We hire out cleaning equipment to solar farms and to owners of large roofs, whose crews now wash the panels by hand and walk on the glass.
We want a radio-controlled, tracked robot that scrubs the panels wet. Hirers' crews will handle it roughly and without training.

1. Volume is 300 a year, at a works cost of at most €9,000 each. The maker is a sheet-metal and machining shop that does no welding; there is money for one small mould.
2. Clean a strip at least 1,050 mm wide in one pass, forward and back, without turning at the end of a row.
3. Travel at 35 m/min or more, and climb wet glass at 25 degrees.
4. Cross 500 mm gaps between rows, and 10 mm steps between panels.
5. Only soft material may touch the glass.
6. Stand assembled within 1,600 by 1,450 mm and weigh at most 95 kg. It must come apart without tools into loads of at most 25 kg.
7. Run 1.75 hours on a 36 V battery, which suits our chargers. Crews must be able to change it without tools.
8. Take water at 2 to 8 bar from a 13 to 15 mm garden hose with the usual quick coupler. The inlet must bear 150 N downward, from a hand or from hose hanging over a roof's edge. The hose must not wind round the machine.
9. Give a safety line two holds on each side, good for 350 N across the machine.
10. When the operator presses stop or the radio link is lost, all motors must lose power and the robot must stay where it is on the slope.
11. Show the operator the glass ahead and behind, also at dusk.
12. Work outdoors, wet, from 0 to 45 °C. A lead plugged into the wrong place must do no harm.

# The design

## What the slope and the hose ask

I design for 80 kg, or 785 N. At 25 degrees that gives 332 N down the slope and 711 N onto the glass. If the hose also drags with its full 150 N, the tracks must pull 482 N. That needs a friction of 482 / 711 = 0.68, against 0.47 without the hose, and 582 / 711 = 0.82 if both brushes also pull back with 50 N each, so grip may set the limit before torque does.

## The gap sets the layout

| Choice | Option | Result |
|---|---|---|
| Crossing 500 mm | Tracks long enough alone | Wheels 500 from the middle, brushes 300 further, hood and flap 120 more: 1,840 long. Over 1,600. |
| | One brush, ahead | The rear has no support over the gap, and the robot must turn at the end of a row. |
| | **A brush at each end, on stiff arms** | Brush axes 605 from the middle, so one is 105 past the far edge when the middle leaves the near one. |
| Brush drive | Motor in line, outside the brush's end | 1,252 over the end plates and 214 of gearmotor make 1,466 wide. Over 1,450. |
| | **Motor near the middle, shaft and belt to the end** | 1,301 wide, with the motor near the module's handle. |
| Frame | Welded tube | The maker doesn't weld. |
| | Cast sides | The tooling money covers one small mould. |
| | **Folded channels, screwed** | Uses the maker's own trade. |
| Track | Chain | Its oil would reach the glass. |
| | **Toothed belt with rubber pads** | Runs dry. |
| Hose | Fixed inlet | The hose winds round the machine in turns. |
| | **Arm on a swivel** | Turns fully and holds the coupling outside the tracks. |

## Tracks and their drives

Each T10 belt is 90 wide with 168 teeth and runs on two 46-tooth wheels, 610 apart. Five rollers press its lower run down. A rib inside the belt runs in grooves in the wheels and rollers, and plastic plates guide both edges.

- **Torque.** The pitch radius is 73.2 mm, so 482 N needs 482 × 0.0732 / 2 = 17.6 N m a side. If both brushes also pull back with their rated 50 N each, it is 21.3. The gearmotor gives 24 rated and 38 at its peak.
- **Speed.** 87 rpm × 0.46 m = 40 m/min.
- **Brake.** 1.5 N m × 35 / 0.0732 = 717 N a side.
- **Room.** Each gearmotor is 222 long. Two lie end to end in the 464 between the webs.

At peak torque the belt pulls 38 / 0.0732 = 519 N. I tension each span to half of that, 260 N, so the slack side doesn't go limp. The wheel then carries 520 N, 88 outside its side member.

Two 6004 bearings take this load, the outer one inside the wheel's hollow back. It sees 520 × 49 / 28 = 910 N, and the gearbox shaft has little but torque to pass. A 6.35 drive plate carries the 46 N m to the cross member and to a tie rod. If the plate took it alone, the stress at its bore would be about 90 MPa, roughly half its yield.

The idler axle slides 14 inward. The belt's 4 mm rib needs π × 4 = 12.6 to pass both rims, so a belt can be changed with the wheels on.

## Brush modules that hook on

Each brush is 160 across and 1,200 long. Its aluminium tube, 44.45 × 2.1, sags 0.15 under the brush's 2.95 kg. The plastic core is bolted at the driven end and slides 4.5 each way at the other. A change of 25 K moves it 25 × 130e-6 × 1,152 = 3.7.

Two arms hook onto pins on the chassis at a tilt of 29 degrees, and spring plungers lock them. The plungers can be parked out, which leaves both hands free. The brush is 185 from its pivot and the depth knob 52, so one turn of the M6 stud moves the brush 3.6. Five degrees of float lift it 185 × sin 5° = 16 over a step. The knobs' stops hold the module out over a gap.

The motor gives 4 N m at 375 rpm, which is 50 N at the bristle tips.

## Water through a turning joint

Water runs through the arm, the swivel, a strainer and a solenoid valve to two hand valves, then to eight jets a hood. Sixteen jets at 0.5 l/min use 8 l/min at 3 bar.

The inlet's 150 N acts about 740 from the axis. With the swivel bearings 83 apart, each carries 150 × 740 / 83 = 1.3 kN. Two O-rings, squeezed by 17.5 %, close the water gallery, and weep holes drain any leak ahead of the bearings.

## Power, stop and leads

The motors' peaks add to 2 × 14 + 2 × 15 = 58 A, or 59 with the rest. The battery gives 60 A, its plug bears 80 and the main fuse is 70. A stop or a lost link drops the contactor, and the spring brakes close.

The four signal plugs differ in coding or pin count. Any motor lead may take any motor outlet. The mast's lead runs down through the swivel spindle, so the arm can turn without end.

## Eyes for the safety line

If the tracks slip while the hose drags, the line holds up to 482 N, or 544 if the robot grows to its full 95 kg. Each eye must bear four times that, 2.2 kN, without breaking, as lifting gear does. An eye folded from 6.35 stainless sheet would yield near 510 N across, so I buy forged M8 lifting eyes, rated 1.4 kN along the shank. Each sits on a post that an M8 screw ties to the side member, so a pull across runs straight through.

At 2.2 kN the screw sees 2,200 / 36.6 = 60 MPa. The nearer cross member's screws are 36 further along and, on average, 30 lower. If they took it all, the side member would see 2,200 × 36 / 875 = 91 MPa from bending and 2,200 × 30 / 112 × 36 / 268 = 79 from twist, 170 together. This sheet breaks above 210.

The cross member's tab is pulled hardest at its top. Bent to its limit it holds 2 × 210 × 3.04² / 4 / 15 = 65 N on each mm of its height, or 65 × 69² / 2 = 155 N m about its lower end, against 2,200 × 63 = 139. So at 2.2 kN it would stay bent but hold, with little to spare.

## Materials and processes

At 300 a year the cost aim favours stock sheet and bar. The one mould goes to the pads, at 14,400 a year.

| Pieces | Material | Process, and what it asks |
|---|---|---|
| Frame, tray, bridge, hoods, cover | aluminium 5052-H32 | Laser and folding; one bend radius for each thickness, and a rolled front on the hoods |
| End plates, module arms, motor brackets, belt case lids, hose arm plates | stainless 304 | Laser, most of them folded |
| Shafts, pins, spindle | stainless 303 | Turned or ground bar |
| Hubs, housings, blocks, yokes, swivel barrel, hose arm | aluminium 6061-T6 | Turned, or sawn and drilled |
| Carrying bars | aluminium 6061-T4 | Bent and tapped |
| Mast, axle tube | stainless 304 | Sawn tube |
| Track wheels, rollers | acetal | Turned; wheels hobbed, one pattern for drive and idler |
| Belt cases | acetal | Milled, all pockets open to one side or the other |
| Guide plates, horn pads | acetal | Laser-cut sheet |
| Grip pads | CR rubber | Moulded, with cells straight through |
| Skirts, flaps | EPDM, natural rubber | Laser-cut sheet |
| Switch board | FR4 | Etched and soldered |

Motors, battery, belts, bearings, brushes, fittings, lashing eyes, cameras, screen, lamps and radio are bought.

## Assembly and service

Each side member gets its motor and bearing housing first. The cross members, guard, tie rod and idler axle then join the two sides. Wheels and rollers follow, then the belts and outer guide plates. A hex key tensions each belt from the rear.

On site four unevenly spaced pegs under the central unit drop into the side members, so it seats one way only. Battery, cover, brush modules and mast follow in that order. Modules can be changed with the cover on. The hose arm must be turned aside before the battery hatch opens.

## Check against the brief

The larger battery and the parting chassis asked for below aren't in the model yet. Both hold up its release, and so does the eyes' pull test, because a robot could fall from a roof.

| Need | Verdict |
|---|---|
| 1 Cost | Not costed; a full costing against the €9,000 is due before release. Folded sheet, one wheel pattern, milled belt cases and a single mould serve it. No welds. |
| 2 Strip, both ways | Met: 1,196 over the bristle tips |
| 3 Speed; climb | Speed met, 40 m/min. Torque not shown: at the full 95 kg a side needs 23.6 of the 24 N m rated, before the tracks' own losses. These must be measured, and the gearmotor must grow if they exceed 0.4. Grip on wet glass to be tested; if the pads slip, their tread or rubber must change. |
| 4 Gap; step | Gap to be tested, as the bristles carry weight for a moment: on the level up to 785 × 195 / 800 = 191 N. Their module can give 16 under it, so the nose's drop must be worked out first. Step met: 16 of lift. |
| 5 Soft contact | Met on flat glass: guide plates clear it by 21, metal by 32. At a gap's edge, to be tested. |
| 6 Size | Met: 1,451 × 1,301; 1,496 or 1,443 with the arm pointing out |
| 6 Mass | About 80 kg as drawn, or 89 with the largest battery. The 6 left must cover the chassis's new joints and the room for that battery; to be weighed. |
| 6 Loads of 25 kg, no tools | Missed: the chassis, with its tracks and their motors, is about 34 kg. Two people carry it by its bars. It must part by hand into two track halves of about 17 kg, each of which holds its belt's tension when apart. The joints this needs in cross members, guard, tie rod and idler axle, and their stiffness, have to be worked out; they must lock, and bear a safety line's pull as the eyes do. The other loads are about 15 kg at most, and no tools are needed. |
| 7 Battery | 36 V and change by hand met. Run time missed as drawn: 20 Ah / 1.75 h allows 11.4 A on average, against about 30 A with every motor at its rating. The brushes alone take 12 A at theirs, so the battery and its cradle must grow to suit the measured average: at most to 30 × 1.75 = 53 Ah, some 9 kg more, with the slope's sums redone. At over twice the bulk it won't fit behind the valves, so these, the tray and the hatch must make room. |
| 8 Water | Coupling and swivel met; fittings are rated 10 bar or more. The polyurethane tubes' 10 bar falls with heat: the supplier must confirm 8 bar at 45 °C, or stronger tube is needed. The jets' flow at 2 bar is still to be worked out. 150 N: bearing margin estimated at 1.6, to be tested. |
| 9 Safety line | Four eyes, two on each side, estimated to bear 2.2 kN across without breaking, over six times the 350 N asked for, though a cross member's tab would then stay bent and has little to spare; to be pull-tested. |
| 10 Stop | Power cut and brake force met; grip on the slope to be tested |
| 11 View | A radio camera and a lamp look each way. The transmitter and its 7-inch daylight screen aren't in the model yet. The screen must receive both cameras, show their views side by side and run 2 hours on its own battery. The view at dusk is to be tested. |
| 12 Weather; leads | Core growth and leads met. Sealing to be tested. How warm the motors, battery and switch box get at 45 °C isn't shown, and needs a heat sum. |

design.py (build123d, millimetres) builds the pieces and their assembly, and ends with product, the parts list, where each made piece names the folder of its shop programs. Its other words: bodies: what moves as one, the first standing still; joins: how the copies of a body hold; joints: a tree, each at 0 in the pose drawn; stops: copies that meet at the end of a range; couples: gears, screws, belts and cables; cables: drawn only; order: each copy with the way it comes from, and how far; show: about six seconds of the product at work; yearly: how many are made in a year; spec: the ratings, loads, sizes and flows of such a product; drives: what moves each axis. Part 1 of 5:

FILE: design.py
"""Tracked solar panel cleaning robot: track chassis, central unit, cover, camera mast and two brush modules."""

import math

from build123d import *


X, Y, Z = Vector(1, 0, 0), Vector(0, 1, 0), Vector(0, 0, 1)  # travel, across, normal to the glass
BOTH = (1, -1)

# Stock sheet, and the inside radius that its die gives
SKIN, THIN, WALL, PLATE, HEAVY = 1.52, 1.9, 2.28, 3.04, 6.35
RADIUS = {SKIN: 2, THIN: 2, WALL: 3, PLATE: 4, HEAVY: 10}
RUBBER = 3
EDGE = 0.5  # chamfer of turned edges and mouths

# Metric fasteners, by thread
PITCH = {4: 0.7, 5: 0.8, 6: 1, 8: 1.25, 16: 1.5, 24: 1.5}
TAP_DRILL = {4: 3.3, 5: 4.2, 6: 5, 8: 6.8, 16: 14.5, 24: 22.5}
CLEAR = {4: 4.5, 5: 5.5, 6: 6.6, 8: 9, 16: 16.4}
CLINCH_HOLE = {5: 6.4, 6: 8.7}
RIVET_HOLE = 4.2
G14, G14_PITCH, G14_DRILL = 13.16, 1.337, 11.8  # G1/4 ports
G18, G18_PITCH = 9.73, 0.907
G12, G12_PITCH = 20.96, 1.814
TUBE_D, TUBE_BORE = 10, 7  # push-in water tube

# Standard parts, by thread
BUTTON_HEAD = {4: (7.6, 2.2, 2.5), 5: (9.5, 2.75, 3), 6: (10.5, 3.3, 4), 8: (14, 4.4, 5)}  # ISO 7380: across, high, key
CAP_HEAD = {4: (7, 4, 3), 5: (8.5, 5, 4), 6: (10, 6, 5), 8: (13, 8, 6)}  # ISO 4762
NUT = {4: (7, 3.2, 5), 5: (8, 4.7, 6.2), 6: (10, 5.2, 7), 8: (13, 6.8, 9.2)}  # across flats, high, over the nylon insert
THIN_NUT = {6: (10, 3.2), 8: (13, 4), 16: (24, 8)}  # ISO 4035
CLINCH_BODY, CLINCH_SHANK = {5: (8.7, 2), 6: (11, 4)}, 0.9
PLUNGER_THREAD, PLUNGER_PIN, PLUNGER_TRAVEL, PLUNGER_HEX, PLUNGER_BUSH = 26, 8, 8, 8, 13  # index plunger M16 x 1.5
FITTING_H, FITTING_STOP, FITTING_THREAD, ELBOW_AXIS, ELBOW_REACH, ELBOW_STOP = 24, 3, 7, 16.5, 27, 6  # push-in fittings G1/4
TAP_L, TAP_THREAD = 42, 9  # mini ball valve G1/4
NIPPLE_IN, NIPPLE_STOP, NIPPLE_THREAD, NIPPLE_FLATS, COUPLER_END = 28, 10, 7, 19, 62  # 1/2 inch garden hose coupling
NIPPLE_GROOVE = (14.6, 16, 20)  # for the coupler's claws: diameter, from, to
KNOB_STUD, STUD_L = 12, 10
THICK_WASHER = {8: (8.4, 16, 1.6), 16: (17, 30, 3), 20: (21, 37, 3)}  # ISO 7089: bore, outside, thick
HEAVY_WASHER = (8.4, 21, 4)  # DIN 7349 M8
INSERT_D, INSERT_L, INSERT_HOLE, DOWEL = 8, 10, 7.3, (6, 16)  # self-tapping insert M5, and ISO 2338 pin

# Ball bearings: bore, outside, width, outside of the inner ring
WHEEL_BEARING = (20, 42, 12, 27)  # 6004
ROLLER_BEARING = (10, 26, 8, 15.1)  # 6000
SWIVEL_BEARING = (25, 37, 7, 28.8)  # 6805
SEAT_GRIP, PLASTIC_GRIP = 0.02, 0.09  # interference of a turning outer ring in aluminium (N7) and in acetal
CIRCLIP_GROOVE, CIRCLIP_SLOT, CIRCLIP_T = 44.5, 1.85, 1.75  # DIN 472 for a bore of 42

# Tracks: T10 belts with bonded pads
BELT_PITCH, BELT_TEETH, WHEEL_TEETH = 10, 168, 46
BELT_TOOTH = ((1.75, 2.5), (2.65, 0))  # half a T10 tooth: along the belt, depth
BELT_BACK, CORD_OFFSET = 2, 0.93
RIB_W, RIB_TIP, RIB_H, RIB_GROOVE = 6, 4, 4, (7, 5)  # K6 guide rib inside the belt, and its groove in the wheels
PITCH_R = WHEEL_TEETH * BELT_PITCH / (2 * math.pi)
WHEEL_R = PITCH_R - CORD_OFFSET
WHEEL_X = (BELT_TEETH - WHEEL_TEETH) * BELT_PITCH / 4
TRACK_IN, TRACK_W = 278, 90
TRACK_Y = TRACK_IN + TRACK_W / 2
PADS, PAD_L, PAD_H, PAD_NOSE = 24, 64, 20, 3
CELL_AF, CELL_PITCH, CELL_ROWS = 6, 7.6, ((5, 8), (11.6, 7))  # honeycomb rows: height, cells
TREAD_GROOVES, TREAD_PITCH, TREAD_W, TREAD_DEEP, TREAD_WAVES, TREAD_SWING = 8, 7.4, 2.6, 1.6, 4, 1.5
WHEEL_Z = WHEEL_R + BELT_BACK + PAD_H

# Wheels, hubs and their bearings; lengths run outward from the side member
GROOVE_ROOT_R, GROOVE_ROOT_W, GROOVE_MOUTH_W = 69.6, 4.2, 5.9
DISH_RIM_R, DISH_FLOOR_R, DISH_DEEP = 65, 54, 30
BACK_FLOOR_R, WEB_T = 57, 17
WEB_Z = TRACK_W - DISH_DEEP - WEB_T
HUB_D, HUB_FLANGE_D, HUB_FLANGE_T, HUB_PCD, HUB_HOLE_DEEP = 50, 82, 6, 70, 12  # flange
HUB_NOSE_D, HUB_NOSE_L, HUB_PROUD = 26.5, 7, 4
HUB_NECK_D = 30  # the drive hub's wall round its keyway, chamfered down to the bearing's inner ring
END_CAP_D, END_CAP_T, END_CAP_NOSE = 41, 5, 2.5
SPACER_L = 16  # between the two bearings of a wheel
BEARING_PAIR = 2 * WHEEL_BEARING[2] + SPACER_L
HOUSING_D, HOUSING_FLANGE_D, HOUSING_FLANGE_T, HOUSING_SEAT, HOUSING_LIP, HOUSING_SPIGOT = 52, 88, 8, 33, 4, 46
DRIVE_PLATE, DRIVE_PLATE_H = (214, 382), 88  # under the housing, from the cross member to the tie rod
IDLER_LIP = 3
SHAFT_START, SOCKET_DEEP, SOCKET_KEYWAY, RUN_OUT_D, END_THREAD = 8, 24, 20, 6, 17  # drive shaft
WHEEL_KEY = (6, 20, 3.5, 2.8)  # DIN 6885: width, length, depth in shaft and hub
SHAFT_KEY = (5, 20, 3, 2.3)
AXLE_TUBE, SLEEVE_D = (25.4, 2.4), 31
AXLE_SLACK, AXLE_TAKE_UP = 14, 3  # the idlers' slots, inward and outward; a belt's rib passes both rims from pi x RIB_H of slack
YOKE, YOKE_NOSE, YOKE_TAIL, YOKE_THREAD = 31.75, 18, 43, 26  # a jack screw draws it back until each span of the belt has 260 N
LUG_T, LUG_L, LUG_THREAD, LUG_GAP, JACK_OFF, JACK_L = 15.875, 60, 16, 5, 19, 45
LUG_X = WHEEL_X + YOKE_TAIL + LUG_GAP + LUG_T / 2

# Gearmotors, 65 frame
GEAR_D, GEAR_FLANGE, GEAR_FLANGE_T, GEAR_PCD, GEAR_PILOT, GEAR_PILOT_L = 63, 68, 10, 76, 36, 6
GEAR_SHAFT_D, GEAR_SHAFT_L, MOTOR_W, MOTOR_L, MOTOR_PLUG = 14, 30, 65, 142, 20
TRACK_GEAR_L, BRUSH_GEAR_L = 80, 72

# Side members and the frame between them
SIDE_Y, SIDE_LOW, SIDE_TOP = 235, 45, 160
SIDE_IN = SIDE_Y - PLATE
SIDE_FLANGE, HORN_FLANGE, KEEL_X = 23, 34, 360
HORN_ROOT, HORN_FLANGE_END, HORN_TAPER, HORN_END, HORN_TIP, HORN_SLOPE, HORN_R = 340, 455, 26, 474, 495, 14, 34
HORN_PAD_T, HORN_PAD_X = 10, 398
PIVOT, GUIDE_PIN, LOCK_PIN = (420, 72), (475, 71), (450, 103)  # hook pins and plunger on a horn, as x and z
PIN_SHANK, PIN_NECK, PIN_HEAD, PIN_GAP, PIN_HEAD_T = 10, 14, 19, 5, 3
STOP_X, STOP_W, STOP_LOW, STOP_TOP, STOP_BOLT = 472, 19.05, 62, 120.5, (475, 98)  # block in each horn's tip for a brush module's depth stop
BUFFER, BUFFER_STUD, BUFFER_THREAD = (18, 7.5), 10, 12  # on top of it
LOCK_PLAY, DOUBLER_T = 0.6, 4.76  # round a plunger's pin, and the plate behind the carrying bar
SIDE_WINDOW = (-110, 110, 68, 96)
PEG_X, PEG_Y, PEG_D, PEG_TIP, PEG_L, PEG_CONE, PEG_THREAD = (145, -120), 188, 18, 4, 19, 12, 10  # uneven, so that the central unit seats one way only
PEG_PLAY, LOBE_HALF, LOBE_RIM = 0.6, 32, 18  # the pegs' holes, in lobes of the lower flanges
CROSS_X, CROSS_TOP, CROSS_BOLT_X, CROSS_BOLT_Z = 253, 150, 226, (WHEEL_Z - 18, WHEEL_Z + 18)
CROSS_FLANGE, GUSSET = 22, (80, 90)
GUARD_X, GUARD_IN, GUARD_LOW, GUARD_TOP, GUARD_BOLT_Z, TIE_ROD_X = 354, 280, 70, 135, 117, 370
POST_X, POST_Y, POST_D, POST_THREAD, SPACER_BORE = 276, 214, 15.875, 13, 8.5  # posts and spacers
POST_PLATE, POST_RIVETS = (44, 18), 32  # riveted under the flange at each cover post

# Road rollers and their carriers
ROLLERS, ROLLER_PITCH, ROLLER_D, ROLLER_L, ROLLER_DISH = 5, 100, 55, 80, 6
ROLLER_Z = PAD_H + BELT_BACK + BELT_TOOTH[0][1] + ROLLER_D / 2
ROLLER_X = [ROLLER_PITCH * (k - (ROLLERS - 1) / 2) for k in range(ROLLERS)]
ROLLER_BORE, ROLLER_GROOVE, ROLLER_AXLE_D, ROLLER_SPACER_D, ROLLER_THREAD = 22, (7, 2.5), 12.7, 14.287, 15
BELT_PLAY = 1  # to each guide plate
CARRIER_IN, CARRIER_OUT = TRACK_IN - BELT_PLAY, TRACK_IN + TRACK_W + BELT_PLAY
CARRIER_GAP = CARRIER_OUT - CARRIER_IN - 2 * PLATE
CARRIER_X, CARRIER_LOW, CARRIER_WAIST, CARRIER_TOP = 219, 34, 70, 140
EYE_BOLT, PEAK_BOLT = (190, 124), (160, 84)  # posts that are screwed straight to the side member
GUIDE_T, GUIDE_X, GUIDE_WAIST, GUIDE_PEAK, GUIDE_HOLE, GUIDE_SCREW_X = 6, 234, 74, 106, 17, (-150, -50, 50, 150)
GUIDE_END_HOLE = (224, 44)
EYE_RING, EYE_Z, EYE_COLLAR, EYE_THREAD = (14, 4), 18.5, (20, 6), 13  # lifting eye DIN 580 M8: the ring's radii and middle, collar and thread
BAR_D, BAR_X, BAR_Z, BAR_OUT, BAR_R = 19.05, 140, 126, 115, 32  # carrying bar

# Central unit
TRAY_X, TRAY_Y, TRAY_TOP, TRAY_BOLT_Z = 245, 207.5, 142, 128
TRAY_Z, LOCK_SLOT = SIDE_LOW + 2 * PLATE, 4
FLOOR_Z = TRAY_Z + THIN
BATTERY, BATTERY_GRIP = (125, 180, 155), (9, 20, 130, 16)  # its handle: off the middle, wide, long, high
BATTERY_X = -TRAY_X + THIN + 1.5 + BATTERY[0] / 2
STRAP_X, STRAP_Y, STRAP_W, STRAP_T = -200, 96, 25, 1.5  # the battery's hold-down
CRADLE_LOW, CRADLE_TOP, CRADLE_BOLT_Y, CRADLE_BOLT_Z = 62, 138, 110, (74, TRAY_BOLT_Z)
SHELF_AT, SHELF_W, SHELF_L = (-88, -62, 158), 46, 48  # the battery's socket, on a shelf of the cradle
BRIDGE_X, BRIDGE_Y, BRIDGE_TOP, BRIDGE_KNEE, BRIDGE_FOOT, BRIDGE_BOLT_X, BRIDGE_SKIRT = 52, 120, 248, 152, 95, 70, 48
BUTTON_AT, BUTTON_D, BUTTON_RIM, BUTTON_TRAVEL, BUTTON_BACK = (0, 72), 19, 22, 2.5, 37  # the on and off switch
BOX, BOX_X, BOX_LID, BOX_WALL, BOX_BOSS = (190, 280, 100), 139, 32, 4, 14
BOX_FEET, BOX_CORNERS = (150, 240), (168, 258)
BOARD, BOARD_Y, BOARD_HOLES, BOARD_T, BOARD_CORNER, BOARD_HOLE = (130, 190), 12, (118, 178), 2, 3, 4.3
FUSE_AT, FUSE_BOLTS, FUSE_STUDS, FUSE_H = (-28, -110), 62, 30, 26  # main fuse, beside the board
CONTACTOR_AT, CONTACTOR_D, CONTACTOR_H, CONTACTOR_BOLTS, CONTACTOR_STUDS, FOOT_T = (41, -110), 40, 58, 50, 18, 4
MOTOR_USES = ("right track", "rear brush", "left track", "front brush")
SIGNAL_USES = {"valve": "B, 5 pins", "mast": "A, 4 pins", "switch": "D, 4 pins", "receiver": "A, 8 pins"}  # no M12 plug fits another's socket
GLAND_D, GLAND_PITCH, SIGNAL_D, SIGNAL_PITCH, ENTRY_Z = 20, 48, 16, 34, 94  # cable entries in the box's walls
BATTERY_SOCKET_D, PLUG_L, BATTERY_LEAD, MOTOR_LEAD = 28, 52, 13, 8
JOINER_D, JOINER_L, JOINER_GRIP = 24, 100, 20  # in-line connector of a motor's lead, which it grips at each end
JOINER_AT = {"right track": (105, -70, 166), "left track": (105, 70, 166), "front brush": (200, 124, 172), "rear brush": (-300, 124, 172)}
BOARD_PLUG_X, BOARD_PLUG_PITCH = -52, 21  # the row of connectors on the board
BOARD_ROW = ("right track", "switch", "mast", "receiver", "valve", "rear brush", "left track", "front brush")
BOARD_PLUGS = {use: (BOARD_PLUG_X, BOARD_PLUG_PITCH * (k - (len(BOARD_ROW) - 1) / 2)) for k, use in enumerate(BOARD_ROW)}
BOARD_STUDS, COIL_PLUG = {"battery": (-14, -54), "contactor": (2, -54), "ground": (0, 52), "motors": (40, 52)}, (20, -54)
PLUG_PEG, PLUG_PEG_D = (8.02, -3.18), 3  # of a Mega-Fit 2 x 2 header, from the middle of its pins
RECEIVER, RECEIVER_Y, RECEIVER_Z, RECEIVER_BOLTS = (45, 85, 42), 62, 215, 56
VALVE_X, VALVE_Y, VALVE_AXIS, VALVE_L, STRAINER_L = -75, 88, 14, 44, 56
MANIFOLD_W, MANIFOLD_L, MANIFOLD_PORTS = 24, 70, (22, 56)

# Hose swivel and arm
ARM_TOP, ARM_W, ARM_WALL, ARM_CORNER, ARM_START, ARM_L, ARM_TURN = 350, 38.1, 3.175, 1, 33, 705, -127
ARM_Z = ARM_TOP - THIN - ARM_W / 2
BARREL_D, BARREL_NECK, BARREL_L, BARREL_FLAT, BARREL_PCD, BARREL_THREAD = 63, 44, 90, 27, 54, 9
BARREL_BORE, BARREL_RELIEF, LEAK_D, LEAK_L, WEEP_D = 25.2, 27, 33, 3, 2.5  # what passes a seal runs out ahead of the bearing
ARM_PLATE_L, ARM_SCREW_X, ARM_SCREW_Y, CAP_SCREW, CAP_SCREW_Z = 100, (56, 82), 10, 14, 11.5
SPINDLE_PILOT, SPINDLE_FLANGE_D, SPINDLE_FLANGE_T, SPINDLE_PCD, SPINDLE_LEAD = 36, 62, 8, 52, 1.5
SPINDLE_SHOULDER, SPINDLE_THREAD, SPINDLE_NOSE, SWIVEL_PLAY = 28.5, 12, 3, 0.25  # the mast socket seats on the nose, and leaves the bearings this end play
RELIEF_D, RELIEF_W, CENTRE_D = 21.7, 2.5, 3  # behind the spindle's thread, and the centre in its nose
SEAL_AT, SEAL_SLOT, SEAL_ROOT, GALLERY_D, GALLERY_W, GALLERY_PORT = 7.5, 2.65, 28.3, 29, 7, 6.5  # O-rings 25 x 2 in the barrel, each side of its water gallery
WAIST_D, WAIST_W, WAIST_RAMP = 22, 6.4, 2.6  # the spindle's port lies in a waist, so that no ring slides over its edge
WATER_D, WATER_OFF, WATER_OUT, PORT_OFF, PORT_THREAD, PORT_TURN = 8, 5.5, 6, 7, 9, 112  # bores in the spindle
WIRE_D, WIRE_OFF, WIRE_MOUTH, WIRE_SLOT = 7, -5.5, (8.5, 66), 5

# Mast
MAST_D, MAST_WALL, MAST_FOOT, HEAD_TOP = 19.05, 3, 386, 876
MAST_BORE, SOCKET_D, SOCKET_TOP, SOCKET_WIRE_Z, SOCKET_KNOB_Z = 19.2, 35, 412, 380, 400
SOCKET_RIM, SOCKET_RIM_L, SOCKET_FLATS, SOCKET_BORE = 42, 8, 36, 17
MAST_CAP_D, MAST_CAP_L, MAST_CAP_BORE, MAST_CAP_PCD, MAST_CAP_THREAD = 38, 30, 24, 28, 12
MAST_LEAD, TIE_Z, TIE_W, TIE_T = 4.5, (505, 690), 2.5, 1
HEAD_X, HEAD_Y, HEAD_DROP, HEAD_BOLT_Y = 36, 38, 64, 22
CAMERA_Z, CAMERA_REACH, CAMERA_RISE, CAMERA_TILT = -24, 46, 20, 34  # on the head bracket, from its top
LAMP_Z, LAMP_DROP, LAMP_TILT, HANGER_W, HANGER_LEG = -54, 33, 28, 68, 24
VIDEO_BOX, VIDEO_Z = (74, 84, 44), -32

# Cover
WING_Z, WING_X, WING_IN, WING_Y, WING_TIP, WING_DROOP = 204, 350, 172, 373, 45, 42
HUMP_BACK, HUMP_FRONT = -235, 300
ROOF_Z, ROOF_Y, ROOF_BACK, ROOF_FRONT, ROOF_LAP = 253, 127, -166, 212, 22
NOSE_LIP, BACK_Y, BACK_FALL, BACK_RUN, FRONT_Y, FRONT_FALL, FRONT_RUN = 27, 104, 27, 88, 100, 20, 134
RIVET_X, RIVET_Y = (-150, -60, 70, 195), 114
CLEAT_AT, CLEAT_W, CLEAT_LEG, CLEAT_RIVET = 24, 16, 16, 9  # behind the foot of each corner of the hump
HATCH_X, HATCH_Y, HATCH_GAP, HINGE_X, HINGE_BOLTS, HINGE_AXIS = -34, 98, 1, -112, (24, 26), 5
TONGUE_X, TONGUE_W, CATCH_Y, MAGNET, STRIKE = -64, 28, 84, (20, 3), (12, 1.5)  # the hatch's magnet catch
ANTENNA_AT, ANTENNA_D, ANTENNA_H, ANTENNA_STUD = (5, -98), 30, 56, 14  # it ends under the hose arm
ROOF_PLAY = 3  # round what stands on the bridge, so that the cover lifts off
COVER_GRIP, COVER_GRIP_Y = (142, 55, 18), 230  # bow handles: centres, height, bar

# Brush modules, about the brush axis; x points away from the chassis
BRUSH_X, BRUSH_Z, BRUSH_L, CORE_D = 605, 80, 1200, 56
TUFT_ROWS, TUFT_PITCH, TUFT_LEAD = 16, 24, 600
CORE_TUBE, CORE_PLUG_L = (44.45, 2.1), 50  # aluminium tube inside the core, with a plug in each end
HOOD_Y, HOOD_BOLT_PITCH, TAB_W = 626, 306, 24
HOOD_BOLT_Y = [HOOD_BOLT_PITCH * k for k in range(-2, 3)]
WALL_X, WALL_LOW, KNEE_Z, SLOPE, SLOPE_L, WALL_BOLT_Z = -102, -44, 55, 24, 70, (-10, 36)
TOP_FALL, TOP_L, ROLL_R, FRONT_ANGLE, FRONT_L, LIP_L, LIP_BOLT, SLOPE_BOLT, TOP_BOLT = 11, 97, 78, 72, 44, 26, 16, 46, 78
HOOD_GRIP, HOOD_GRIP_AT, HOOD_SLOT = (300, 46, 24), 70, (266, 36, 76)
GRIP_TONGUE_Y, GRIP_TONGUE_L = (136, 190, 260), 94  # of the back wall's lip, under each foot of the handle: inner edge, outer edge at tip and root; reach
STRIP_W, STRIP_AT, FLAP_W = 34, 21, 110
SKIRT_W, SKIRT_STRIP, SKIRT_BOLT_Z = 44, (15.875, 3.175), -36
MOUNT_Y, MOUNT_TOP, MOUNT_LOW, MOUNT_BOLT_Y = SIDE_Y + HORN_PAD_T + 1, 150, 55, 275
HOOK_TURN, LEDGE_X = 29, 437  # a module is hooked on and off at this tilt, where the mount's ledge meets the horn, before anything reaches the cover
PRONG_X, PRONG_W, PRONG_L, PRONG_FLARE, HOOK_MOUTH = 402, 7, 18, 25, 20  # the hook's prongs are bent out and lead it over the horn
EAR_Y, EAR_L = 222, 38  # screwed to the back wall, it props the depth knob's tab
DEPTH_KNOB, DEPTH_STUD, FLOAT = (STOP_X, SIDE_IN - STOP_W / 2), 30, 5  # the knob sets the brush's depth, 3.6 a turn; the module can lift by FLOAT degrees
FOOT_H, FOOT_SUNK = 6, 1  # the foot on the knob's stud
PULLEY_TEETH, DRIVE_TEETH, DRIVE_PITCH, DRIVE_W, CASE_ANGLE = 30, 105, 5, 15, 35  # HTD 5M
DRIVE_TOOTH = ((0.58, 1.942), (1.069, 1.608), (1.436, 0.969), (1.8, 0))
CENTRES = (DRIVE_TEETH - PULLEY_TEETH) * DRIVE_PITCH / 2
CASE_R, CASE_H, CASE_POCKET_R, CASE_FLOOR, CASE_RELIEF, CASE_RELIEF_D, CASE_SHAFT_HOLE, LID_THREAD = 42, 42, 32.5, 8, 4, 66, 18, 12
CASE_BOLTS, LID_BOLTS = ((48, 9), (48, -9), (84, 9), (84, -9)), [(CENTRES / 2 + a * 60, b * 37.25) for a in BOTH for b in BOTH]
SPARE_HOLES = ((-3, 43), (-35, -20))  # in the end plates, as x and z
CASE_BOLT_HOLE, WASHER_T = 7, 1.2  # the case slides 1 each way on its screws to tension the belt
SHAFT_D, UNIT_BOLTS, UNIT_T, UNIT_H = 15, 53, 6, 18.5  # two-bolt flange bearings KFL002
PULLEY_AT, PULLEY_L, PULLEY_HUB_L, PULLEY_FLANGE_T = 12, 28, 8, 1.5
MOTOR_Y, BRACKET_BOLT_Y, BRACKET_BOLT_Z, COUPLING_AT, COUPLING_L = 70, 24, (2, 36), 8, 50
PLUG_D, PLUG_IN, CROSS_BOLT_IN, CROSS_HOLE = 25, 45, 24, 8.2  # stub axles in the brush core
CORE_GROWTH = 4.5  # each way: at its idle end the plastic core slides as it warms
JET_PITCH, JETS, JET_AT, JET_AXIS, TEE_D, TEE_REACH, TEE_STOP = 160, 8, 30, 18, 16, 24, 8
NOZZLE_L, NOZZLE_MOUTH, NOZZLE_TURN = 21, 18, 50  # the fans go into the bristles, overlap there, and land just short of where these meet the glass
JET_Y = [JET_PITCH * (k - (JETS - 1) / 2) for k in range(JETS)]


def sin(angle):
    return math.sin(math.radians(angle))


def cos(angle):
    return math.cos(math.radians(angle))


def tan(angle):
    return math.tan(math.radians(angle))


def spot(point, out, across=None):
    """A place at a point, with its z along out and its x along across."""
    return Plane(point, across or (Y if abs(Vector(out).Y) < 0.5 else X), out).location


def spots(out, points):
    return [spot(point, out) for point in points]


def behind(places, depth):
    """The same places seen from the far side of a stack."""
    return [place * Pos(0, 0, -depth) * Rot(180, 0, 0) for place in places]


def raised(places, height):
    return [place * Pos(0, 0, height) for place in places]


def ring_of(pcd, count=4, start=45, z=0):
    return [Pos(pcd / 2 * cos(start + 360 * k / count), pcd / 2 * sin(start + 360 * k / count), z) for k in range(count)]


def grid_of(size, z=0):
    return [Pos(a * size[0] / 2, b * size[1] / 2, z) for a in BOTH for b in BOTH]


# The hood's section: up the back wall and its slope, over the top, round the roll and down the front
UP_SLOPE, OFF_SLOPE = Vector(sin(SLOPE), 0, cos(SLOPE)), Vector(-cos(SLOPE), 0, sin(SLOPE))
ALONG_TOP, OFF_TOP = Vector(cos(TOP_FALL), 0, -sin(TOP_FALL)), Vector(sin(TOP_FALL), 0, cos(TOP_FALL))
DOWN_FRONT, OFF_FRONT = Vector(cos(FRONT_ANGLE), 0, -sin(FRONT_ANGLE)), Vector(sin(FRONT_ANGLE), 0, cos(FRONT_ANGLE))
KNEE = Vector(WALL_X, 0, KNEE_Z)
RIDGE = KNEE + UP_SLOPE * SLOPE_L
BROW = RIDGE + ALONG_TOP * TOP_L + (OFF_FRONT - OFF_TOP) * ROLL_R
UP_CASE = Vector(-cos(CASE_ANGLE), 0, sin(CASE_ANGLE))
COUNTER = UP_CASE * CENTRES  # the countershaft's axis

# Hole patterns that two pieces share
SLOPE_HOLES = spots(OFF_SLOPE, [KNEE + UP_SLOPE * SLOPE_BOLT + Y * y for y in HOOD_BOLT_Y[::4]])
LIP_HOLES = spots(OFF_TOP, [RIDGE + ALONG_TOP * LIP_BOLT + Y * y for y in HOOD_BOLT_Y[1:4]])
TOP_HOLES = spots(OFF_TOP, [RIDGE + ALONG_TOP * TOP_BOLT + Y * y for y in HOOD_BOLT_Y[::4]])
STRIP_HOLES = spots(OFF_FRONT, [BROW + DOWN_FRONT * STRIP_AT + Y * y for y in HOOD_BOLT_Y])
HOOD_GRIP_HOLES = spots(OFF_TOP, [RIDGE + ALONG_TOP * HOOD_GRIP_AT + Y * (s * HOOD_GRIP[0] / 2) for s in BOTH])
JET_HOLES = spots(OFF_SLOPE, [KNEE + UP_SLOPE * JET_AT + Y * y for y in JET_Y])
END_HOLES = spots(-X, [(WALL_X, y, z) for y in HOOD_BOLT_Y[::4] for z in WALL_BOLT_Z])
SKIRT_HOLES = spots(-X, [(WALL_X, y, SKIRT_BOLT_Z) for y in HOOD_BOLT_Y])
MOUNT_HOLES = spots(-X, [(WALL_X, s * y, z) for s in BOTH for y, z in ((MOUNT_BOLT_Y, WALL_BOLT_Z[0]), (MOUNT_BOLT_Y, WALL_BOLT_Z[1]), (EAR_Y, WALL_BOLT_Z[1]))])
BRACKET_HOLES = spots(-X, [(WALL_X, s * BRACKET_BOLT_Y, z) for s in BOTH for z in BRACKET_BOLT_Z])
BRIDGE_HOLES = [spot((x * BRIDGE_BOLT_X, s * TRAY_Y, TRAY_BOLT_Z), Y * s) for s in BOTH for x in BOTH]
TRAY_LOCKS = [spot((0, s * TRAY_Y, TRAY_BOLT_Z), Y * s) for s in BOTH]
PEG_HOLES = spots(-Z, [(x, s * PEG_Y, TRAY_Z) for s in BOTH for x in PEG_X])
CRADLE_HOLES = spots(-X, [(-TRAY_X, s * CRADLE_BOLT_Y, z) for s in BOTH for z in CRADLE_BOLT_Z])
BOX_HOLES = behind([Pos(BOX_X, 0, TRAY_Z) * place for place in grid_of(BOX_FEET)], 0)
VALVE_HOLES = spots(-Z, [(VALVE_X, VALVE_Y + s * VALVE_L / 4, TRAY_Z) for s in BOTH])
RECEIVER_HOLES = spots(-X, [(BRIDGE_X - HEAVY, RECEIVER_Y + s * RECEIVER_BOLTS / 2, RECEIVER_Z) for s in BOTH])
BUTTON_SEAT, ANTENNA_SEAT = Pos(*BUTTON_AT, BRIDGE_TOP), Pos(*ANTENNA_AT, BRIDGE_TOP)
RIVET_HOLES = [Pos(x, s * RIVET_Y, ROOF_Z) for s in BOTH for x in RIVET_X]
HINGE_HOLES = [Pos(HINGE_X + a * HINGE_BOLTS[0] / 2, -HATCH_Y + b * HINGE_BOLTS[1] / 2, ROOF_Z) for b in BOTH for a in BOTH]
HEAD_HOLES = [spot((s * (HEAD_X - THIN), y * HEAD_BOLT_Y, z), X * -s) for s in BOTH for z in (CAMERA_Z, LAMP_Z) for y in BOTH]
VIDEO_HOLES = spots(Y, [(s * HEAD_BOLT_Y, THIN - HEAD_Y, VIDEO_Z - 20) for s in BOTH])
HUB_SCREWS, HUB_DOWELS = ring_of(HUB_PCD), ring_of(HUB_PCD, 2, 90)
ARM_HOLES = [Pos(x, s * ARM_SCREW_Y, 0) for x in ARM_SCREW_X for s in BOTH]
CAP_HOLES = spots(Y, [(ARM_L - CAP_SCREW, ARM_W / 2, s * CAP_SCREW_Z) for s in BOTH])


# ---------------------------------------------------------------- Features

ABOVE = (Align.CENTER, Align.CENTER, Align.MIN)


def outline(*corners, chamfers=False):
    """A face through corners (x, y) or (x, y, size); a size rounds that corner, or chamfers it."""
    points, ends = [Vector(*corner[:2]) for corner in corners], []
    for k, (corner, at) in enumerate(zip(corners, points)):
        size = corner[2] if len(corner) > 2 else 0
        back, on = (points[k - 1] - at).normalized(), (points[(k + 1) % len(points)] - at).normalized()
        half = math.acos(max(-1, min(1, back.dot(on)))) / 2
        cut = size if chamfers or not size else size / math.tan(half)
        crown = at + (back + on).normalized() * (size / math.sin(half) - size) if size and not chamfers else None
        ends.append((at + back * cut, crown, at + on * cut))
    edges = []
    for (start, crown, end), following in zip(ends, ends[1:] + ends[:1]):
        if start != end:
            edges.append(Edge.make_three_point_arc(start, crown, end) if crown else Edge.make_line(start, end))
        if end != following[0]:
            edges.append(Edge.make_line(end, following[0]))
    return Face(Wire(edges))


def mirrored(*half):
    """The corners of an outline that is symmetric about x = 0."""
    return [*half, *[(-x, *rest) for x, *rest in half[::-1] if x]]


def turned(*profile, mode=Mode.ADD):
    """Revolves corners (r, z) or (r, z, chamfer) about z."""
    revolve(Plane.XZ * outline(*profile, chamfers=True), Axis.Z, mode=mode)


def panel(plane, t, *corners, mode=Mode.ADD):
    """A flat of sheet that lies on the plane."""
    extrude(plane * outline(*corners), t, dir=plane.z_dir, mode=mode)


def flange(plane, t, start, end, length, corner=5):
    """A square flange behind a bend."""
    panel(plane, t, (start, 0), (end, 0), (end, length, corner), (start, length, corner))


def window(plane, t, x0, x1, y0, y1, corner=5):
    panel(plane, t, (x0, y0, corner), (x1, y0, corner), (x1, y1, corner), (x0, y1, corner), mode=Mode.SUBTRACT)


def setback(t, angle=90):
    """From the corner of two undersides to the start of their bend."""
    return (RADIUS[t] + t * (angle > 0)) * tan(abs(angle) / 2)


def bend(plane, t, start, end, angle=90, radius=None):
    """The axis of a bend on the edge from start to end, with the sheet on its right, and the plane of its flange; a positive angle folds up."""
    a, b, up, radius = plane.from_local_coords(start), plane.from_local_coords(end), plane.z_dir, radius or RADIUS[t]
    along = (b - a).normalized()
    centre, hinge = a + up * (radius + t if angle > 0 else -radius), Axis((0, 0, 0), along)
    origin = centre + (a - centre).rotate(hinge, angle) - along * (a - plane.origin).dot(along)
    return Axis(centre, along * math.copysign(1, angle)), Plane(origin, along, up.rotate(hinge, angle))


def fold(plane, t, start, end, angle=90, radius=None):
    """Adds such a bend, and gives the plane of the flange."""
    a, b, up = plane.from_local_coords(start), plane.from_local_coords(end), plane.z_dir
    axis, beyond = bend(plane, t, start, end, angle, radius)
    add(Solid.revolve(Face(Wire.make_polygon([a, b, b + up * t, a + up * t])), abs(angle), axis))
    return beyond


def tab(plane, t, start, end, width):
    """A tab folded up between two reliefs; its outer face stands on the line from start to end."""
    start, end, back = Vector(start), Vector(end), setback(t)
    edge, length = Plane(plane.from_local_coords(start), plane.from_local_coords(end) - plane.from_local_coords(start), plane.z_dir), (end - start).length
    window(edge, t, -2.5, length + 2.5, -back, 2, corner=0)
    for x in (-2.5, length):
        panel(edge, t, (x, 0), (x, -back - 2.5, 1.2), (x + 2.5, -back - 2.5, 1.2), (x + 2.5, 0), mode=Mode.SUBTRACT)
    flange(fold(edge, t, (0, -back), (length, -back)), t, 0, length, width - back, corner=3)


def pierce(places, d, depth=7):
    """Plain holes that reach depth to each side of the places."""
    with Locations(*places):
        Cylinder(d / 2, 2 * depth, mode=Mode.SUBTRACT)


def tap(places, d, depth):
    """Blind tapped holes, drilled three pitches deeper."""
    r, floor = TAP_DRILL[d] / 2, -depth - 3 * PITCH[d]
    hole = Solid.revolve(Plane.XZ * outline((0, 0), (d / 2, 0), (d / 2, -depth), (r, -depth), (r, floor), (0, floor - r / tan(70))), 360, Axis.Z)
    with Locations(*places):
        add(hole, mode=Mode.SUBTRACT)


def drilled(place, d, depth):
    """A blind hole that ends in the drill's point."""
    with Locations(place):
        add(Solid.revolve(Plane.XZ * outline((0, 0), (d / 2, 0), (d / 2, -depth), (0, -depth - d / 2 / tan(59))), 360, Axis.Z), mode=Mode.SUBTRACT)


def hexagon(across, start, end, mode=Mode.ADD, at=(0, 0)):
    corners = [(at[0] + across / 2 / cos(30) * cos(a), at[1] + across / 2 / cos(30) * sin(a)) for a in range(0, 360, 60)]
    panel(Plane.XY.offset(start), end - start, *corners, mode=mode)


def key_seat(d, key, z):
    """A closed keyway on the +x side of a shaft, with its middle at z."""
    with BuildSketch(Plane((d / 2 - key[2], 0, z), Z, X)) as seat:
        SlotOverall(key[1], key[0])
    extrude(seat.sketch, d / 2, mode=Mode.SUBTRACT)


def keyway(d, key, start, end):
    """A broached keyway on the +x side of a bore."""
    window(Plane.XY.offset(start), end - start, 0, d / 2 + key[3], -key[0] / 2, key[0] / 2, corner=0)


def other_hand(part):
    with BuildPart() as piece:
        add(part.mirror(Plane.XZ))
    return piece.part


def on_loop(s, teeth, pitch, centres, lift=0.0):
    """The point s along a belt from the top of its first wheel, lift outside the pitch line, and the way out there in degrees."""
    r = teeth * pitch / (2 * math.pi)
    half = centres + math.pi * r
    lower, s = divmod(s % (2 * half), half)
    angle = 90 - math.degrees(max(s - centres, 0) / r)
    x, y = min(s, centres) + (r + lift) * cos(angle), (r + lift) * sin(angle)
    return (centres - x, -y, angle + 180) if lower else (x, y, angle)


# ---------------------------------------------------------------- Track chassis

SIDE_NUTS = [(-CROSS_BOLT_X, z) for z in CROSS_BOLT_Z] + [(e * STOP_BOLT[0], STOP_BOLT[1]) for e in BOTH]
POST_PLATE_HOLES = ring_of(POST_RIVETS, 2, 0)


def make_side_member_left():
    """Channel with a horn at each end; y = 0 is its outer face."""
    web, back = Plane.XZ, setback(PLATE)
    top, low, flat = SIDE_TOP - back, SIDE_LOW + back, SIDE_FLANGE - back
    wide, horn_z = HORN_FLANGE - back, top - (HORN_END - HORN_ROOT) * tan(HORN_SLOPE)
    with BuildPart() as member:
        panel(web, PLATE, *mirrored((HORN_ROOT, top), (HORN_END, horn_z), (HORN_TIP, 106, HORN_R), (HORN_TIP, 60, 24), (KEEL_X, low)))
        rail = fold(web, PLATE, (2 - HORN_ROOT, top), (HORN_ROOT - 2, top))
        panel(rail, PLATE, *mirrored((HORN_ROOT - 2, 0), (HORN_ROOT - 2, wide, 3), (CROSS_X + 8, wide, 5), (CROSS_X - 4, flat, 5)))
        keel, lobe = fold(web, PLATE, (KEEL_X, low), (-KEEL_X, low)), SIDE_Y - PEG_Y + LOBE_RIM - back
        lobes = [corner for x in PEG_X for corner in ((-x - LOBE_HALF - 10, flat, 5), (-x - LOBE_HALF, lobe, 8), (-x + LOBE_HALF, lobe, 8), (-x + LOBE_HALF + 10, flat, 5))]
        panel(keel, PLATE, (-KEEL_X, 0), (-KEEL_X, flat, 12), *lobes, (KEEL_X, flat, 12), (KEEL_X, 0))
        root, end = (Vector(x, top - (x - HORN_ROOT) * tan(HORN_SLOPE)) for x in (HORN_ROOT + 2, HORN_FLANGE_END))
        for a, b in ((root, end), (Vector(-end.X, end.Y), Vector(-root.X, root.Y))):
            way, outward = (b - a).normalized(), math.copysign(1, a.X)
            inner, tip = sorted((a.dot(way), b.dot(way)), key=abs)
            panel(fold(web, PLATE, a, b), PLATE, (inner, 0), (tip, 0), (tip, 6, 3), (tip - outward * HORN_TAPER, wide, 5), (inner, wide, 3))
        window(web, PLATE, *SIDE_WINDOW)
        with BuildSketch(web):
            with Locations(((AXLE_SLACK - AXLE_TAKE_UP) / 2 - WHEEL_X, WHEEL_Z)):
                SlotCenterToCenter(AXLE_SLACK + AXLE_TAKE_UP, WHEEL_BEARING[0] + 0.4)
            with Locations((WHEEL_X, WHEEL_Z)):
                Circle(GEAR_PILOT / 2 + 0.5)
                with PolarLocations(GEAR_PCD / 2, 4, 45):
                    Circle(CLEAR[6] / 2)
        extrude(amount=PLATE, mode=Mode.SUBTRACT)
        for d, points in ((CLEAR[8], [(s * x, z) for s in BOTH for x, z in (EYE_BOLT, PEAK_BOLT, (BAR_X, BAR_Z))] + [(TIE_ROD_X, WHEEL_Z)]),
                          (CLEAR[6], [(s * x, z) for s in BOTH for x, z in (PIVOT, GUIDE_PIN)] + [(x, z) for x in (CROSS_BOLT_X, -LUG_X) for z in CROSS_BOLT_Z]),
                          (CLINCH_HOLE[6], SIDE_NUTS),
                          (CLEAR[5], [(TIE_ROD_X, GUARD_BOLT_Z)]),
                          (CLEAR[16], [(s * LOCK_PIN[0], LOCK_PIN[1]) for s in BOTH] + [(0, TRAY_BOLT_Z)])):
            pierce(spots(Y, [(x, 0, z) for x, z in points]), d)
        posts = [Pos(s * POST_X, POST_Y - SIDE_Y, SIDE_TOP) for s in BOTH]
        pierce(posts, CLEAR[6])
        pierce([post * hole for post in posts for hole in POST_PLATE_HOLES], RIVET_HOLE)
        pierce([Pos(x, PEG_Y - SIDE_Y, SIDE_LOW) for x in PEG_X], PEG_D + 2 * PEG_PLAY)
    return member.part


def make_side_member_right():
    return other_hand(make_side_member_left())


def make_cross_member():
    """Windowed web with end tabs; the gussets of its foot carry the central unit. x = 0 is its outer face."""
    web, back = Plane((0, 0, 0), -Y, -X), setback(PLATE)
    half, low, top = SIDE_IN - back, SIDE_LOW + PLATE + back, CROSS_TOP - RADIUS[PLATE]
    foot, rail, tab_z = half - 3, SIDE_Y - HORN_FLANGE - 3, (low + 6, top - 16)
    with BuildPart() as member:
        panel(web, PLATE, *mirrored((rail, top), (half, tab_z[1] + 4), (half, tab_z[0]), (foot, low)))
        flange(fold(web, PLATE, (-rail, top), (rail, top), -90), PLATE, -rail, rail, CROSS_FLANGE - RADIUS[PLATE])
        panel(fold(web, PLATE, (foot, low), (-foot, low)), PLATE,
              *mirrored((foot, 0), (foot, GUSSET[0], 4), (foot - 20, GUSSET[0], 10), (foot - GUSSET[1], CROSS_FLANGE - 4, 20)))
        for s in BOTH:
            a, b = tab_z[::-s]
            flange(fold(web, PLATE, (s * half, a), (s * half, b)), PLATE, -s * a, -s * b, CROSS_X - CROSS_BOLT_X + 11 - back)
            window(web, PLATE, s * 16, s * (rail - 4), low + 15, top - 15, corner=8)
        pierce(spots(Y, [(CROSS_BOLT_X - CROSS_X, s * SIDE_IN, z) for s in BOTH for z in CROSS_BOLT_Z]), CLEAR[6])
    return member.part


def make_motor_guard():
    """Angle over the two traction motors; x = 0 is its outer face."""
    front, back = Plane((0, 0, 0), -Y, -X), setback(THIN)
    half, top, rail = SIDE_IN - back, GUARD_TOP - back, SIDE_Y - HORN_FLANGE - 5
    deep, tab_z = GUARD_X - GUARD_IN - back, (WHEEL_Z - 12, GUARD_BOLT_Z + 8)
    with BuildPart() as guard:
        panel(front, THIN, *mirrored((rail, top), (rail, tab_z[1], 3), (half, tab_z[1]), (half, tab_z[0]), (rail, GUARD_LOW, 10)))
        lid = fold(front, THIN, (-rail, top), (rail, top))
        panel(lid, THIN, *mirrored((rail, 0), (rail, deep, 5), (48, deep, 5), (48, 28, 5)))  # notched for the motors' plugs
        for s in BOTH:
            window(lid, THIN, s * 70, s * 175, 18, 54)
            a, b = tab_z[::-s]
            flange(fold(front, THIN, (s * half, a), (s * half, b), -90), THIN, -s * a, -s * b, TIE_ROD_X - GUARD_X + 10)
        for z, d in ((WHEEL_Z, CLEAR[8]), (GUARD_BOLT_Z, CLINCH_HOLE[5])):
            pierce(spots(Y, [(TIE_ROD_X - GUARD_X, s * SIDE_IN, z) for s in BOTH]), d)
    return guard.part


def make_drive_plate():
    """Outside the web; it passes the overhung drive wheel's moment to the cross member behind and the tie rod ahead. Drawn flat, y is the height over the glass."""
    (back, front), half = DRIVE_PLATE, DRIVE_PLATE_H / 2
    edge = [(back, half - 13, 10), (CROSS_X + 10, half, 30), (TIE_ROD_X - 24, half, 30), (front, half - 9, 10)]
    with BuildPart() as plate:
        panel(Plane.XY, HEAVY, *[(x, WHEEL_Z + s * z, r) for s in BOTH for x, z, r in edge[::s]])
        pierce([Pos(WHEEL_X, WHEEL_Z)], HOUSING_SPIGOT + 0.5)
        pierce([Pos(WHEEL_X, WHEEL_Z) * hole for hole in ring_of(GEAR_PCD)], CLEAR[6])
        pierce([Pos(CROSS_BOLT_X, z) for z in CROSS_BOLT_Z], CLINCH_HOLE[6])
        pierce([Pos(TIE_ROD_X, WHEEL_Z)], CLEAR[8])
        pierce([Pos(TIE_ROD_X, GUARD_BOLT_Z)], CLEAR[5])
    return plate.part


TIE_ROD_L = 2 * (SIDE_IN - THIN)
TIE_ROD_ENDS = [Pos(0, 0, TIE_ROD_L), Rot(180, 0, 0)]


def make_tie_rod():
    """Ahead of the traction motors; it holds the side members together against the belts' pull."""
    with BuildPart() as rod:
        Cylinder(POST_D / 2, TIE_ROD_L, align=ABOVE)
        tap(TIE_ROD_ENDS, 8, END_THREAD)
    return rod.part


STOP_HOLES = spots(Y, [(x - STOP_X, STOP_W / 2, z) for x, z in (GUIDE_PIN, STOP_BOLT)])


def make_stop_block():
    """Inside a horn's tip; it carries the buffer on which a brush module rests. z is the height over the glass."""
    with BuildPart() as piece:
        with BuildSketch(Plane.XY.offset(STOP_LOW)):
            Rectangle(STOP_W, STOP_W)
        extrude(amount=STOP_TOP - STOP_LOW)
        pierce(STOP_HOLES, CLEAR[6], STOP_W)
        tap([Pos(0, 0, STOP_TOP)], 6, BUFFER_THREAD)
    return piece.part


def make_horn_pad():
    """Plastic cheek on which a brush module's arm slides."""
    with BuildPart() as pad:
        panel(Plane.XY, HORN_PAD_T, (HORN_PAD_X, 55, 14), (HORN_TIP, 60, 24), (HORN_TIP, 106, HORN_R), (HORN_END - 4, 122, 20), (HORN_PAD_X, 132, 14))
        pierce([Pos(*PIVOT), Pos(*GUIDE_PIN)], PIN_SHANK + 0.3, HORN_PAD_T)
        pierce([Pos(*STOP_BOLT)], CLINCH_BODY[6][0] + 1, HORN_PAD_T)
        hexagon(THIN_NUT[16][0] + 0.4, 0, HORN_PAD_T, Mode.SUBTRACT, LOCK_PIN)  # keeps the plunger's nut from turning
    return pad.part


def make_web_doubler():
    """Inside the side member; it ties a foot of the carrying bar to the roller frame's two bolts."""
    with BuildPart() as doubler:
        panel(Plane.XY, DOUBLER_T, (122, 142, 12), (122, 108, 14), (142, 68, 14), (178, 68, 14), (205, 110, 14), (205, 142, 12))
        pierce([Pos(*bolt) for bolt in (EYE_BOLT, PEAK_BOLT, (BAR_X, BAR_Z))], CLEAR[8])
    return doubler.part


def make_post_plate():
    """Stiffens the flange under a cover post; z = 0 is its top."""
    with BuildPart() as plate:
        with BuildSketch():
            RectangleRounded(*POST_PLATE, 4)
        extrude(amount=-PLATE)
        pierce([Pos()], CLEAR[6])
        pierce(POST_PLATE_HOLES, RIVET_HOLE)
    return plate.part


def make_hook_pin():
    neck, head = HORN_PAD_T + PIN_GAP, HORN_PAD_T + PIN_GAP + PIN_HEAD_T
    with BuildPart() as pin:
        turned((3, 0), (PIN_SHANK / 2, 0, EDGE), (PIN_SHANK / 2, HORN_PAD_T), (PIN_NECK / 2, HORN_PAD_T), (PIN_NECK / 2, neck),
               (PIN_HEAD / 2, neck, 1.2), (PIN_HEAD / 2, head, 1), (3, head))
    return pin.part


def post(length, thread, depth):
    """Bright bar, tapped at both ends."""
    with BuildPart() as piece:
        turned((0, 0), (POST_D / 2, 0, EDGE), (POST_D / 2, length, EDGE), (0, length))
        tap([Pos(0, 0, length), Rot(180, 0, 0)], thread, depth)
    return piece.part


def make_cover_post():
    return post(WING_Z - SKIN - SIDE_TOP, 6, POST_THREAD)


def make_tie_post():
    return post(CARRIER_GAP, 8, END_THREAD)


def sleeve(outside, bore, length):
    with BuildPart() as piece:
        turned((bore / 2, 0), (outside / 2, 0, EDGE), (outside / 2, length, EDGE), (bore / 2, length, EDGE))
    return piece.part


def make_carrier_spacer():
    return sleeve(POST_D, SPACER_BORE, CARRIER_IN - SIDE_Y)


def make_bearing_spacer():
    return sleeve(25, WHEEL_BEARING[0] + 0.2, SPACER_L)


def make_end_cap():
    """Holds a wheel on its shaft; its rim throws the water off an idler's bearing."""
    with BuildPart() as cap:
        turned((SPACER_BORE / 2, 0), (HUB_NOSE_D / 2, 0, EDGE), (HUB_NOSE_D / 2, END_CAP_NOSE), (END_CAP_D / 2, END_CAP_NOSE),
               (END_CAP_D / 2, END_CAP_T, EDGE), (SPACER_BORE / 2, END_CAP_T, EDGE))
    return cap.part

def seat_with_circlip(start, end):
    """Corners of a bore for two wheel bearings, from its mouth at end down to its shoulder at start."""
    r, groove = (WHEEL_BEARING[1] - SEAT_GRIP) / 2, start + BEARING_PAIR
    return [(r, end, EDGE), (r, groove + CIRCLIP_SLOT), (CIRCLIP_GROOVE / 2, groove + CIRCLIP_SLOT), (CIRCLIP_GROOVE / 2, groove),
            (r, groove), (r, start), (GEAR_PILOT / 2, start)]


HOUSING_FACE = HEAVY + HOUSING_FLANGE_T


def make_bearing_housing():
    """Carries a drive wheel on two bearings; its spigot passes the drive plate and takes the gearbox's pilot in the same bore."""
    length = HOUSING_SEAT + BEARING_PAIR + HOUSING_LIP
    with BuildPart() as housing:
        turned((GEAR_PILOT / 2, 0.2, EDGE), (HOUSING_SPIGOT / 2, 0.2, EDGE), (HOUSING_SPIGOT / 2, HEAVY), (HOUSING_FLANGE_D / 2, HEAVY, EDGE), (HOUSING_FLANGE_D / 2, HOUSING_FACE, EDGE),
               (HOUSING_D / 2, HOUSING_FACE, 1), (HOUSING_D / 2, length, EDGE), *seat_with_circlip(HOUSING_SEAT, length))
        pierce(ring_of(GEAR_PCD, z=HEAVY), CLEAR[6], HOUSING_FLANGE_T)
    return housing.part


HUB_Y = TRACK_IN + WEB_Z  # where a hub's flange meets its wheel
SHAFT_SEAT = HOUSING_SEAT - SHAFT_START
SHAFT_L = HUB_Y + WEB_T + HUB_PROUD - 1 - SIDE_Y - SHAFT_START
SHAFT_KEY_Z = SHAFT_L - 4 - WHEEL_KEY[1] / 2


RUN_OUT = spot((HUB_NOSE_D / 2, 0, SOCKET_KEYWAY), X)  # where the socket's keyway ends


def make_drive_shaft():
    """Its hollow end is the coupling for the gearbox's shaft."""
    r, bore = WHEEL_BEARING[0] / 2, GEAR_SHAFT_D / 2
    with BuildPart() as shaft:
        turned((0, SOCKET_DEEP), (bore, SOCKET_DEEP), (bore, 0, EDGE), (HUB_NOSE_D / 2, 0, EDGE), (HUB_NOSE_D / 2, SHAFT_SEAT),
               (r, SHAFT_SEAT), (r, SHAFT_L, 1), (0, SHAFT_L))
        keyway(GEAR_SHAFT_D, SHAFT_KEY, 0, SOCKET_KEYWAY)
        pierce([RUN_OUT], RUN_OUT_D, HUB_NOSE_D / 2 - 4)
        key_seat(2 * r, WHEEL_KEY, SHAFT_KEY_Z)
        tap([Pos(0, 0, SHAFT_L)], 8, END_THREAD)
    return shaft.part


def hub_outside(back):
    """Corners of a hub's flange and spigot; z = 0 is the face that meets the wheel."""
    return [(back, -HUB_FLANGE_T), (HUB_FLANGE_D / 2, -HUB_FLANGE_T, EDGE), (HUB_FLANGE_D / 2, 0, EDGE), (HUB_D / 2, 0), (HUB_D / 2, WEB_T + HUB_PROUD, 1)]


def make_drive_hub():
    r, nose = WHEEL_BEARING[0] / 2, -HUB_FLANGE_T - HUB_NOSE_L
    with BuildPart() as hub:
        turned((r, nose, EDGE), (HUB_NECK_D / 2, nose, (HUB_NECK_D - HUB_NOSE_D) / 2), *hub_outside(HUB_NECK_D / 2), (r, WEB_T + HUB_PROUD, EDGE))
        keyway(2 * r, WHEEL_KEY, nose, WEB_T + HUB_PROUD)
        pierce(HUB_SCREWS, CLEAR[5])
        pierce(HUB_DOWELS, DOWEL[0] - SEAT_GRIP)
    return hub.part


def make_idler_hub():
    seat = WEB_T - BEARING_PAIR
    with BuildPart() as hub:
        turned((GEAR_PILOT / 2, seat - IDLER_LIP), (HUB_D / 2, seat - IDLER_LIP, EDGE), *hub_outside(HUB_D / 2), *seat_with_circlip(seat, WEB_T + HUB_PROUD))
        pierce(HUB_SCREWS, CLEAR[5])
    return hub.part


WHEEL_HOLES = {INSERT_HOLE: behind(raised(HUB_SCREWS, WEB_Z), 0), DOWEL[0] + 0.1: behind(raised(HUB_DOWELS, WEB_Z), 0)}
RIB_FROM, RIB_TO = (TRACK_W - RIB_GROOVE[0]) / 2, (TRACK_W + RIB_GROOVE[0]) / 2


def make_track_wheel():
    """Dished T10 pulley with a groove for the belt's rib, the same for drive and idler."""
    bore, floor = HUB_D / 2 + 0.05, TRACK_W - DISH_DEEP
    with BuildPart() as wheel:
        turned((bore, WEB_Z, EDGE), (BACK_FLOOR_R, WEB_Z, 2), (DISH_RIM_R, 0), (WHEEL_R, 0, EDGE), (WHEEL_R, TRACK_W, EDGE),
               (DISH_RIM_R, TRACK_W), (DISH_FLOOR_R, floor, 4), (bore, floor))
        flare = (GROOVE_MOUTH_W - GROOVE_ROOT_W) / 2 / (WHEEL_R - GROOVE_ROOT_R)
        with BuildSketch():
            with PolarLocations(0, WHEEL_TEETH):
                add(outline((GROOVE_ROOT_R, -GROOVE_ROOT_W / 2), (WHEEL_R + 1, -GROOVE_MOUTH_W / 2 - flare),
                            (WHEEL_R + 1, GROOVE_MOUTH_W / 2 + flare), (GROOVE_ROOT_R, GROOVE_ROOT_W / 2)))
        extrude(amount=TRACK_W, mode=Mode.SUBTRACT)
        turned((WHEEL_R - RIB_GROOVE[1], RIB_FROM), (WHEEL_R + 1, RIB_FROM), (WHEEL_R + 1, RIB_TO), (WHEEL_R - RIB_GROOVE[1], RIB_TO), mode=Mode.SUBTRACT)
        for d, places in WHEEL_HOLES.items():
            for place in places:
                drilled(place, d, HUB_HOLE_DEEP)
    return wheel.part


AXLE_SHORT = 1.5  # at each end, so that the end caps bear on the bearings and never on the rod
AXLE_L = 2 * (HUB_Y + WEB_T - AXLE_SHORT)
SLEEVE_L = HUB_Y + WEB_T - BEARING_PAIR - SIDE_Y - YOKE
AXLE_SEAT = SIDE_IN - THICK_WASHER[20][2]


def make_idler_axle():
    """One rod through both side members, which its end screws clamp between the yokes and the tube; it is also the chassis's rear tie rod."""
    with BuildPart() as axle:
        Cylinder(WHEEL_BEARING[0] / 2, AXLE_L)
        tap([Pos(0, 0, AXLE_L / 2), Pos(0, 0, -AXLE_L / 2) * Rot(180, 0, 0)], 8, END_THREAD)
    return axle.part


def make_axle_tube():
    """Keeps the side members apart under the rod's pull, and stiffens the rod against the belts."""
    with BuildPart() as tube:
        Cylinder(AXLE_TUBE[0] / 2, 2 * AXLE_SEAT)
        pierce([Pos()], AXLE_TUBE[0] - 2 * AXLE_TUBE[1], AXLE_SEAT)
    return tube.part


def make_axle_sleeve():
    bore = WHEEL_BEARING[0] / 2 + 0.1
    with BuildPart() as piece:
        turned((bore, 0), (SLEEVE_D / 2, 0, EDGE), (SLEEVE_D / 2, SLEEVE_L - 8), (HUB_NOSE_D / 2, SLEEVE_L - 4), (HUB_NOSE_D / 2, SLEEVE_L), (bore, SLEEVE_L, EDGE))
    return piece.part


LUG_HOLES = spots(-Z, [(0, z - WHEEL_Z, 0) for z in CROSS_BOLT_Z])
LUG_SEAT, YOKE_TAP, YOKE_BORE = spot((-LUG_T / 2, 0, JACK_OFF), -X), spot((-YOKE_TAIL, 0, JACK_OFF), -X), WHEEL_BEARING[0] + 0.2


def make_axle_yoke():
    """On the idler axle, outside the side member; the jack screw goes into its tail."""
    with BuildPart() as yoke:
        with BuildSketch(Plane((-YOKE_TAIL, 0, YOKE / 2), Y, X)):
            Rectangle(YOKE, YOKE)
        extrude(amount=YOKE_TAIL + YOKE_NOSE)
        pierce([Pos()], YOKE_BORE, YOKE)
        tap([YOKE_TAP], 8, YOKE_THREAD)
    return yoke.part


def make_tension_lug():
    """Behind the idler axle, where a hex key reaches the jack screw's head from the chassis's end."""
    with BuildPart() as lug:
        Box(LUG_T, LUG_L, YOKE, align=ABOVE)
        tap(LUG_HOLES, 6, LUG_THREAD)
        pierce([LUG_SEAT], CLEAR[8], LUG_T)
    return lug.part


def make_road_roller():
    r, seat, deep = ROLLER_D / 2, (ROLLER_BEARING[1] - PLASTIC_GRIP) / 2, ROLLER_DISH + ROLLER_BEARING[2]
    end = [(r, 0, 1), (r - 4, 0), (seat + 3, ROLLER_DISH), (seat, ROLLER_DISH, EDGE), (seat, deep), (ROLLER_BORE / 2, deep)]
    with BuildPart() as roller:
        turned(*end, *[(x, ROLLER_L - z, *rest) for x, z, *rest in end[::-1]])
        a, b = (ROLLER_L - ROLLER_GROOVE[0]) / 2, (ROLLER_L + ROLLER_GROOVE[0]) / 2
        turned((r - ROLLER_GROOVE[1], a), (r, a), (r, b), (r - ROLLER_GROOVE[1], b), mode=Mode.SUBTRACT)
    return roller.part


JOURNAL_L = (CARRIER_GAP - ROLLER_L) / 2 + ROLLER_DISH + ROLLER_BEARING[2]
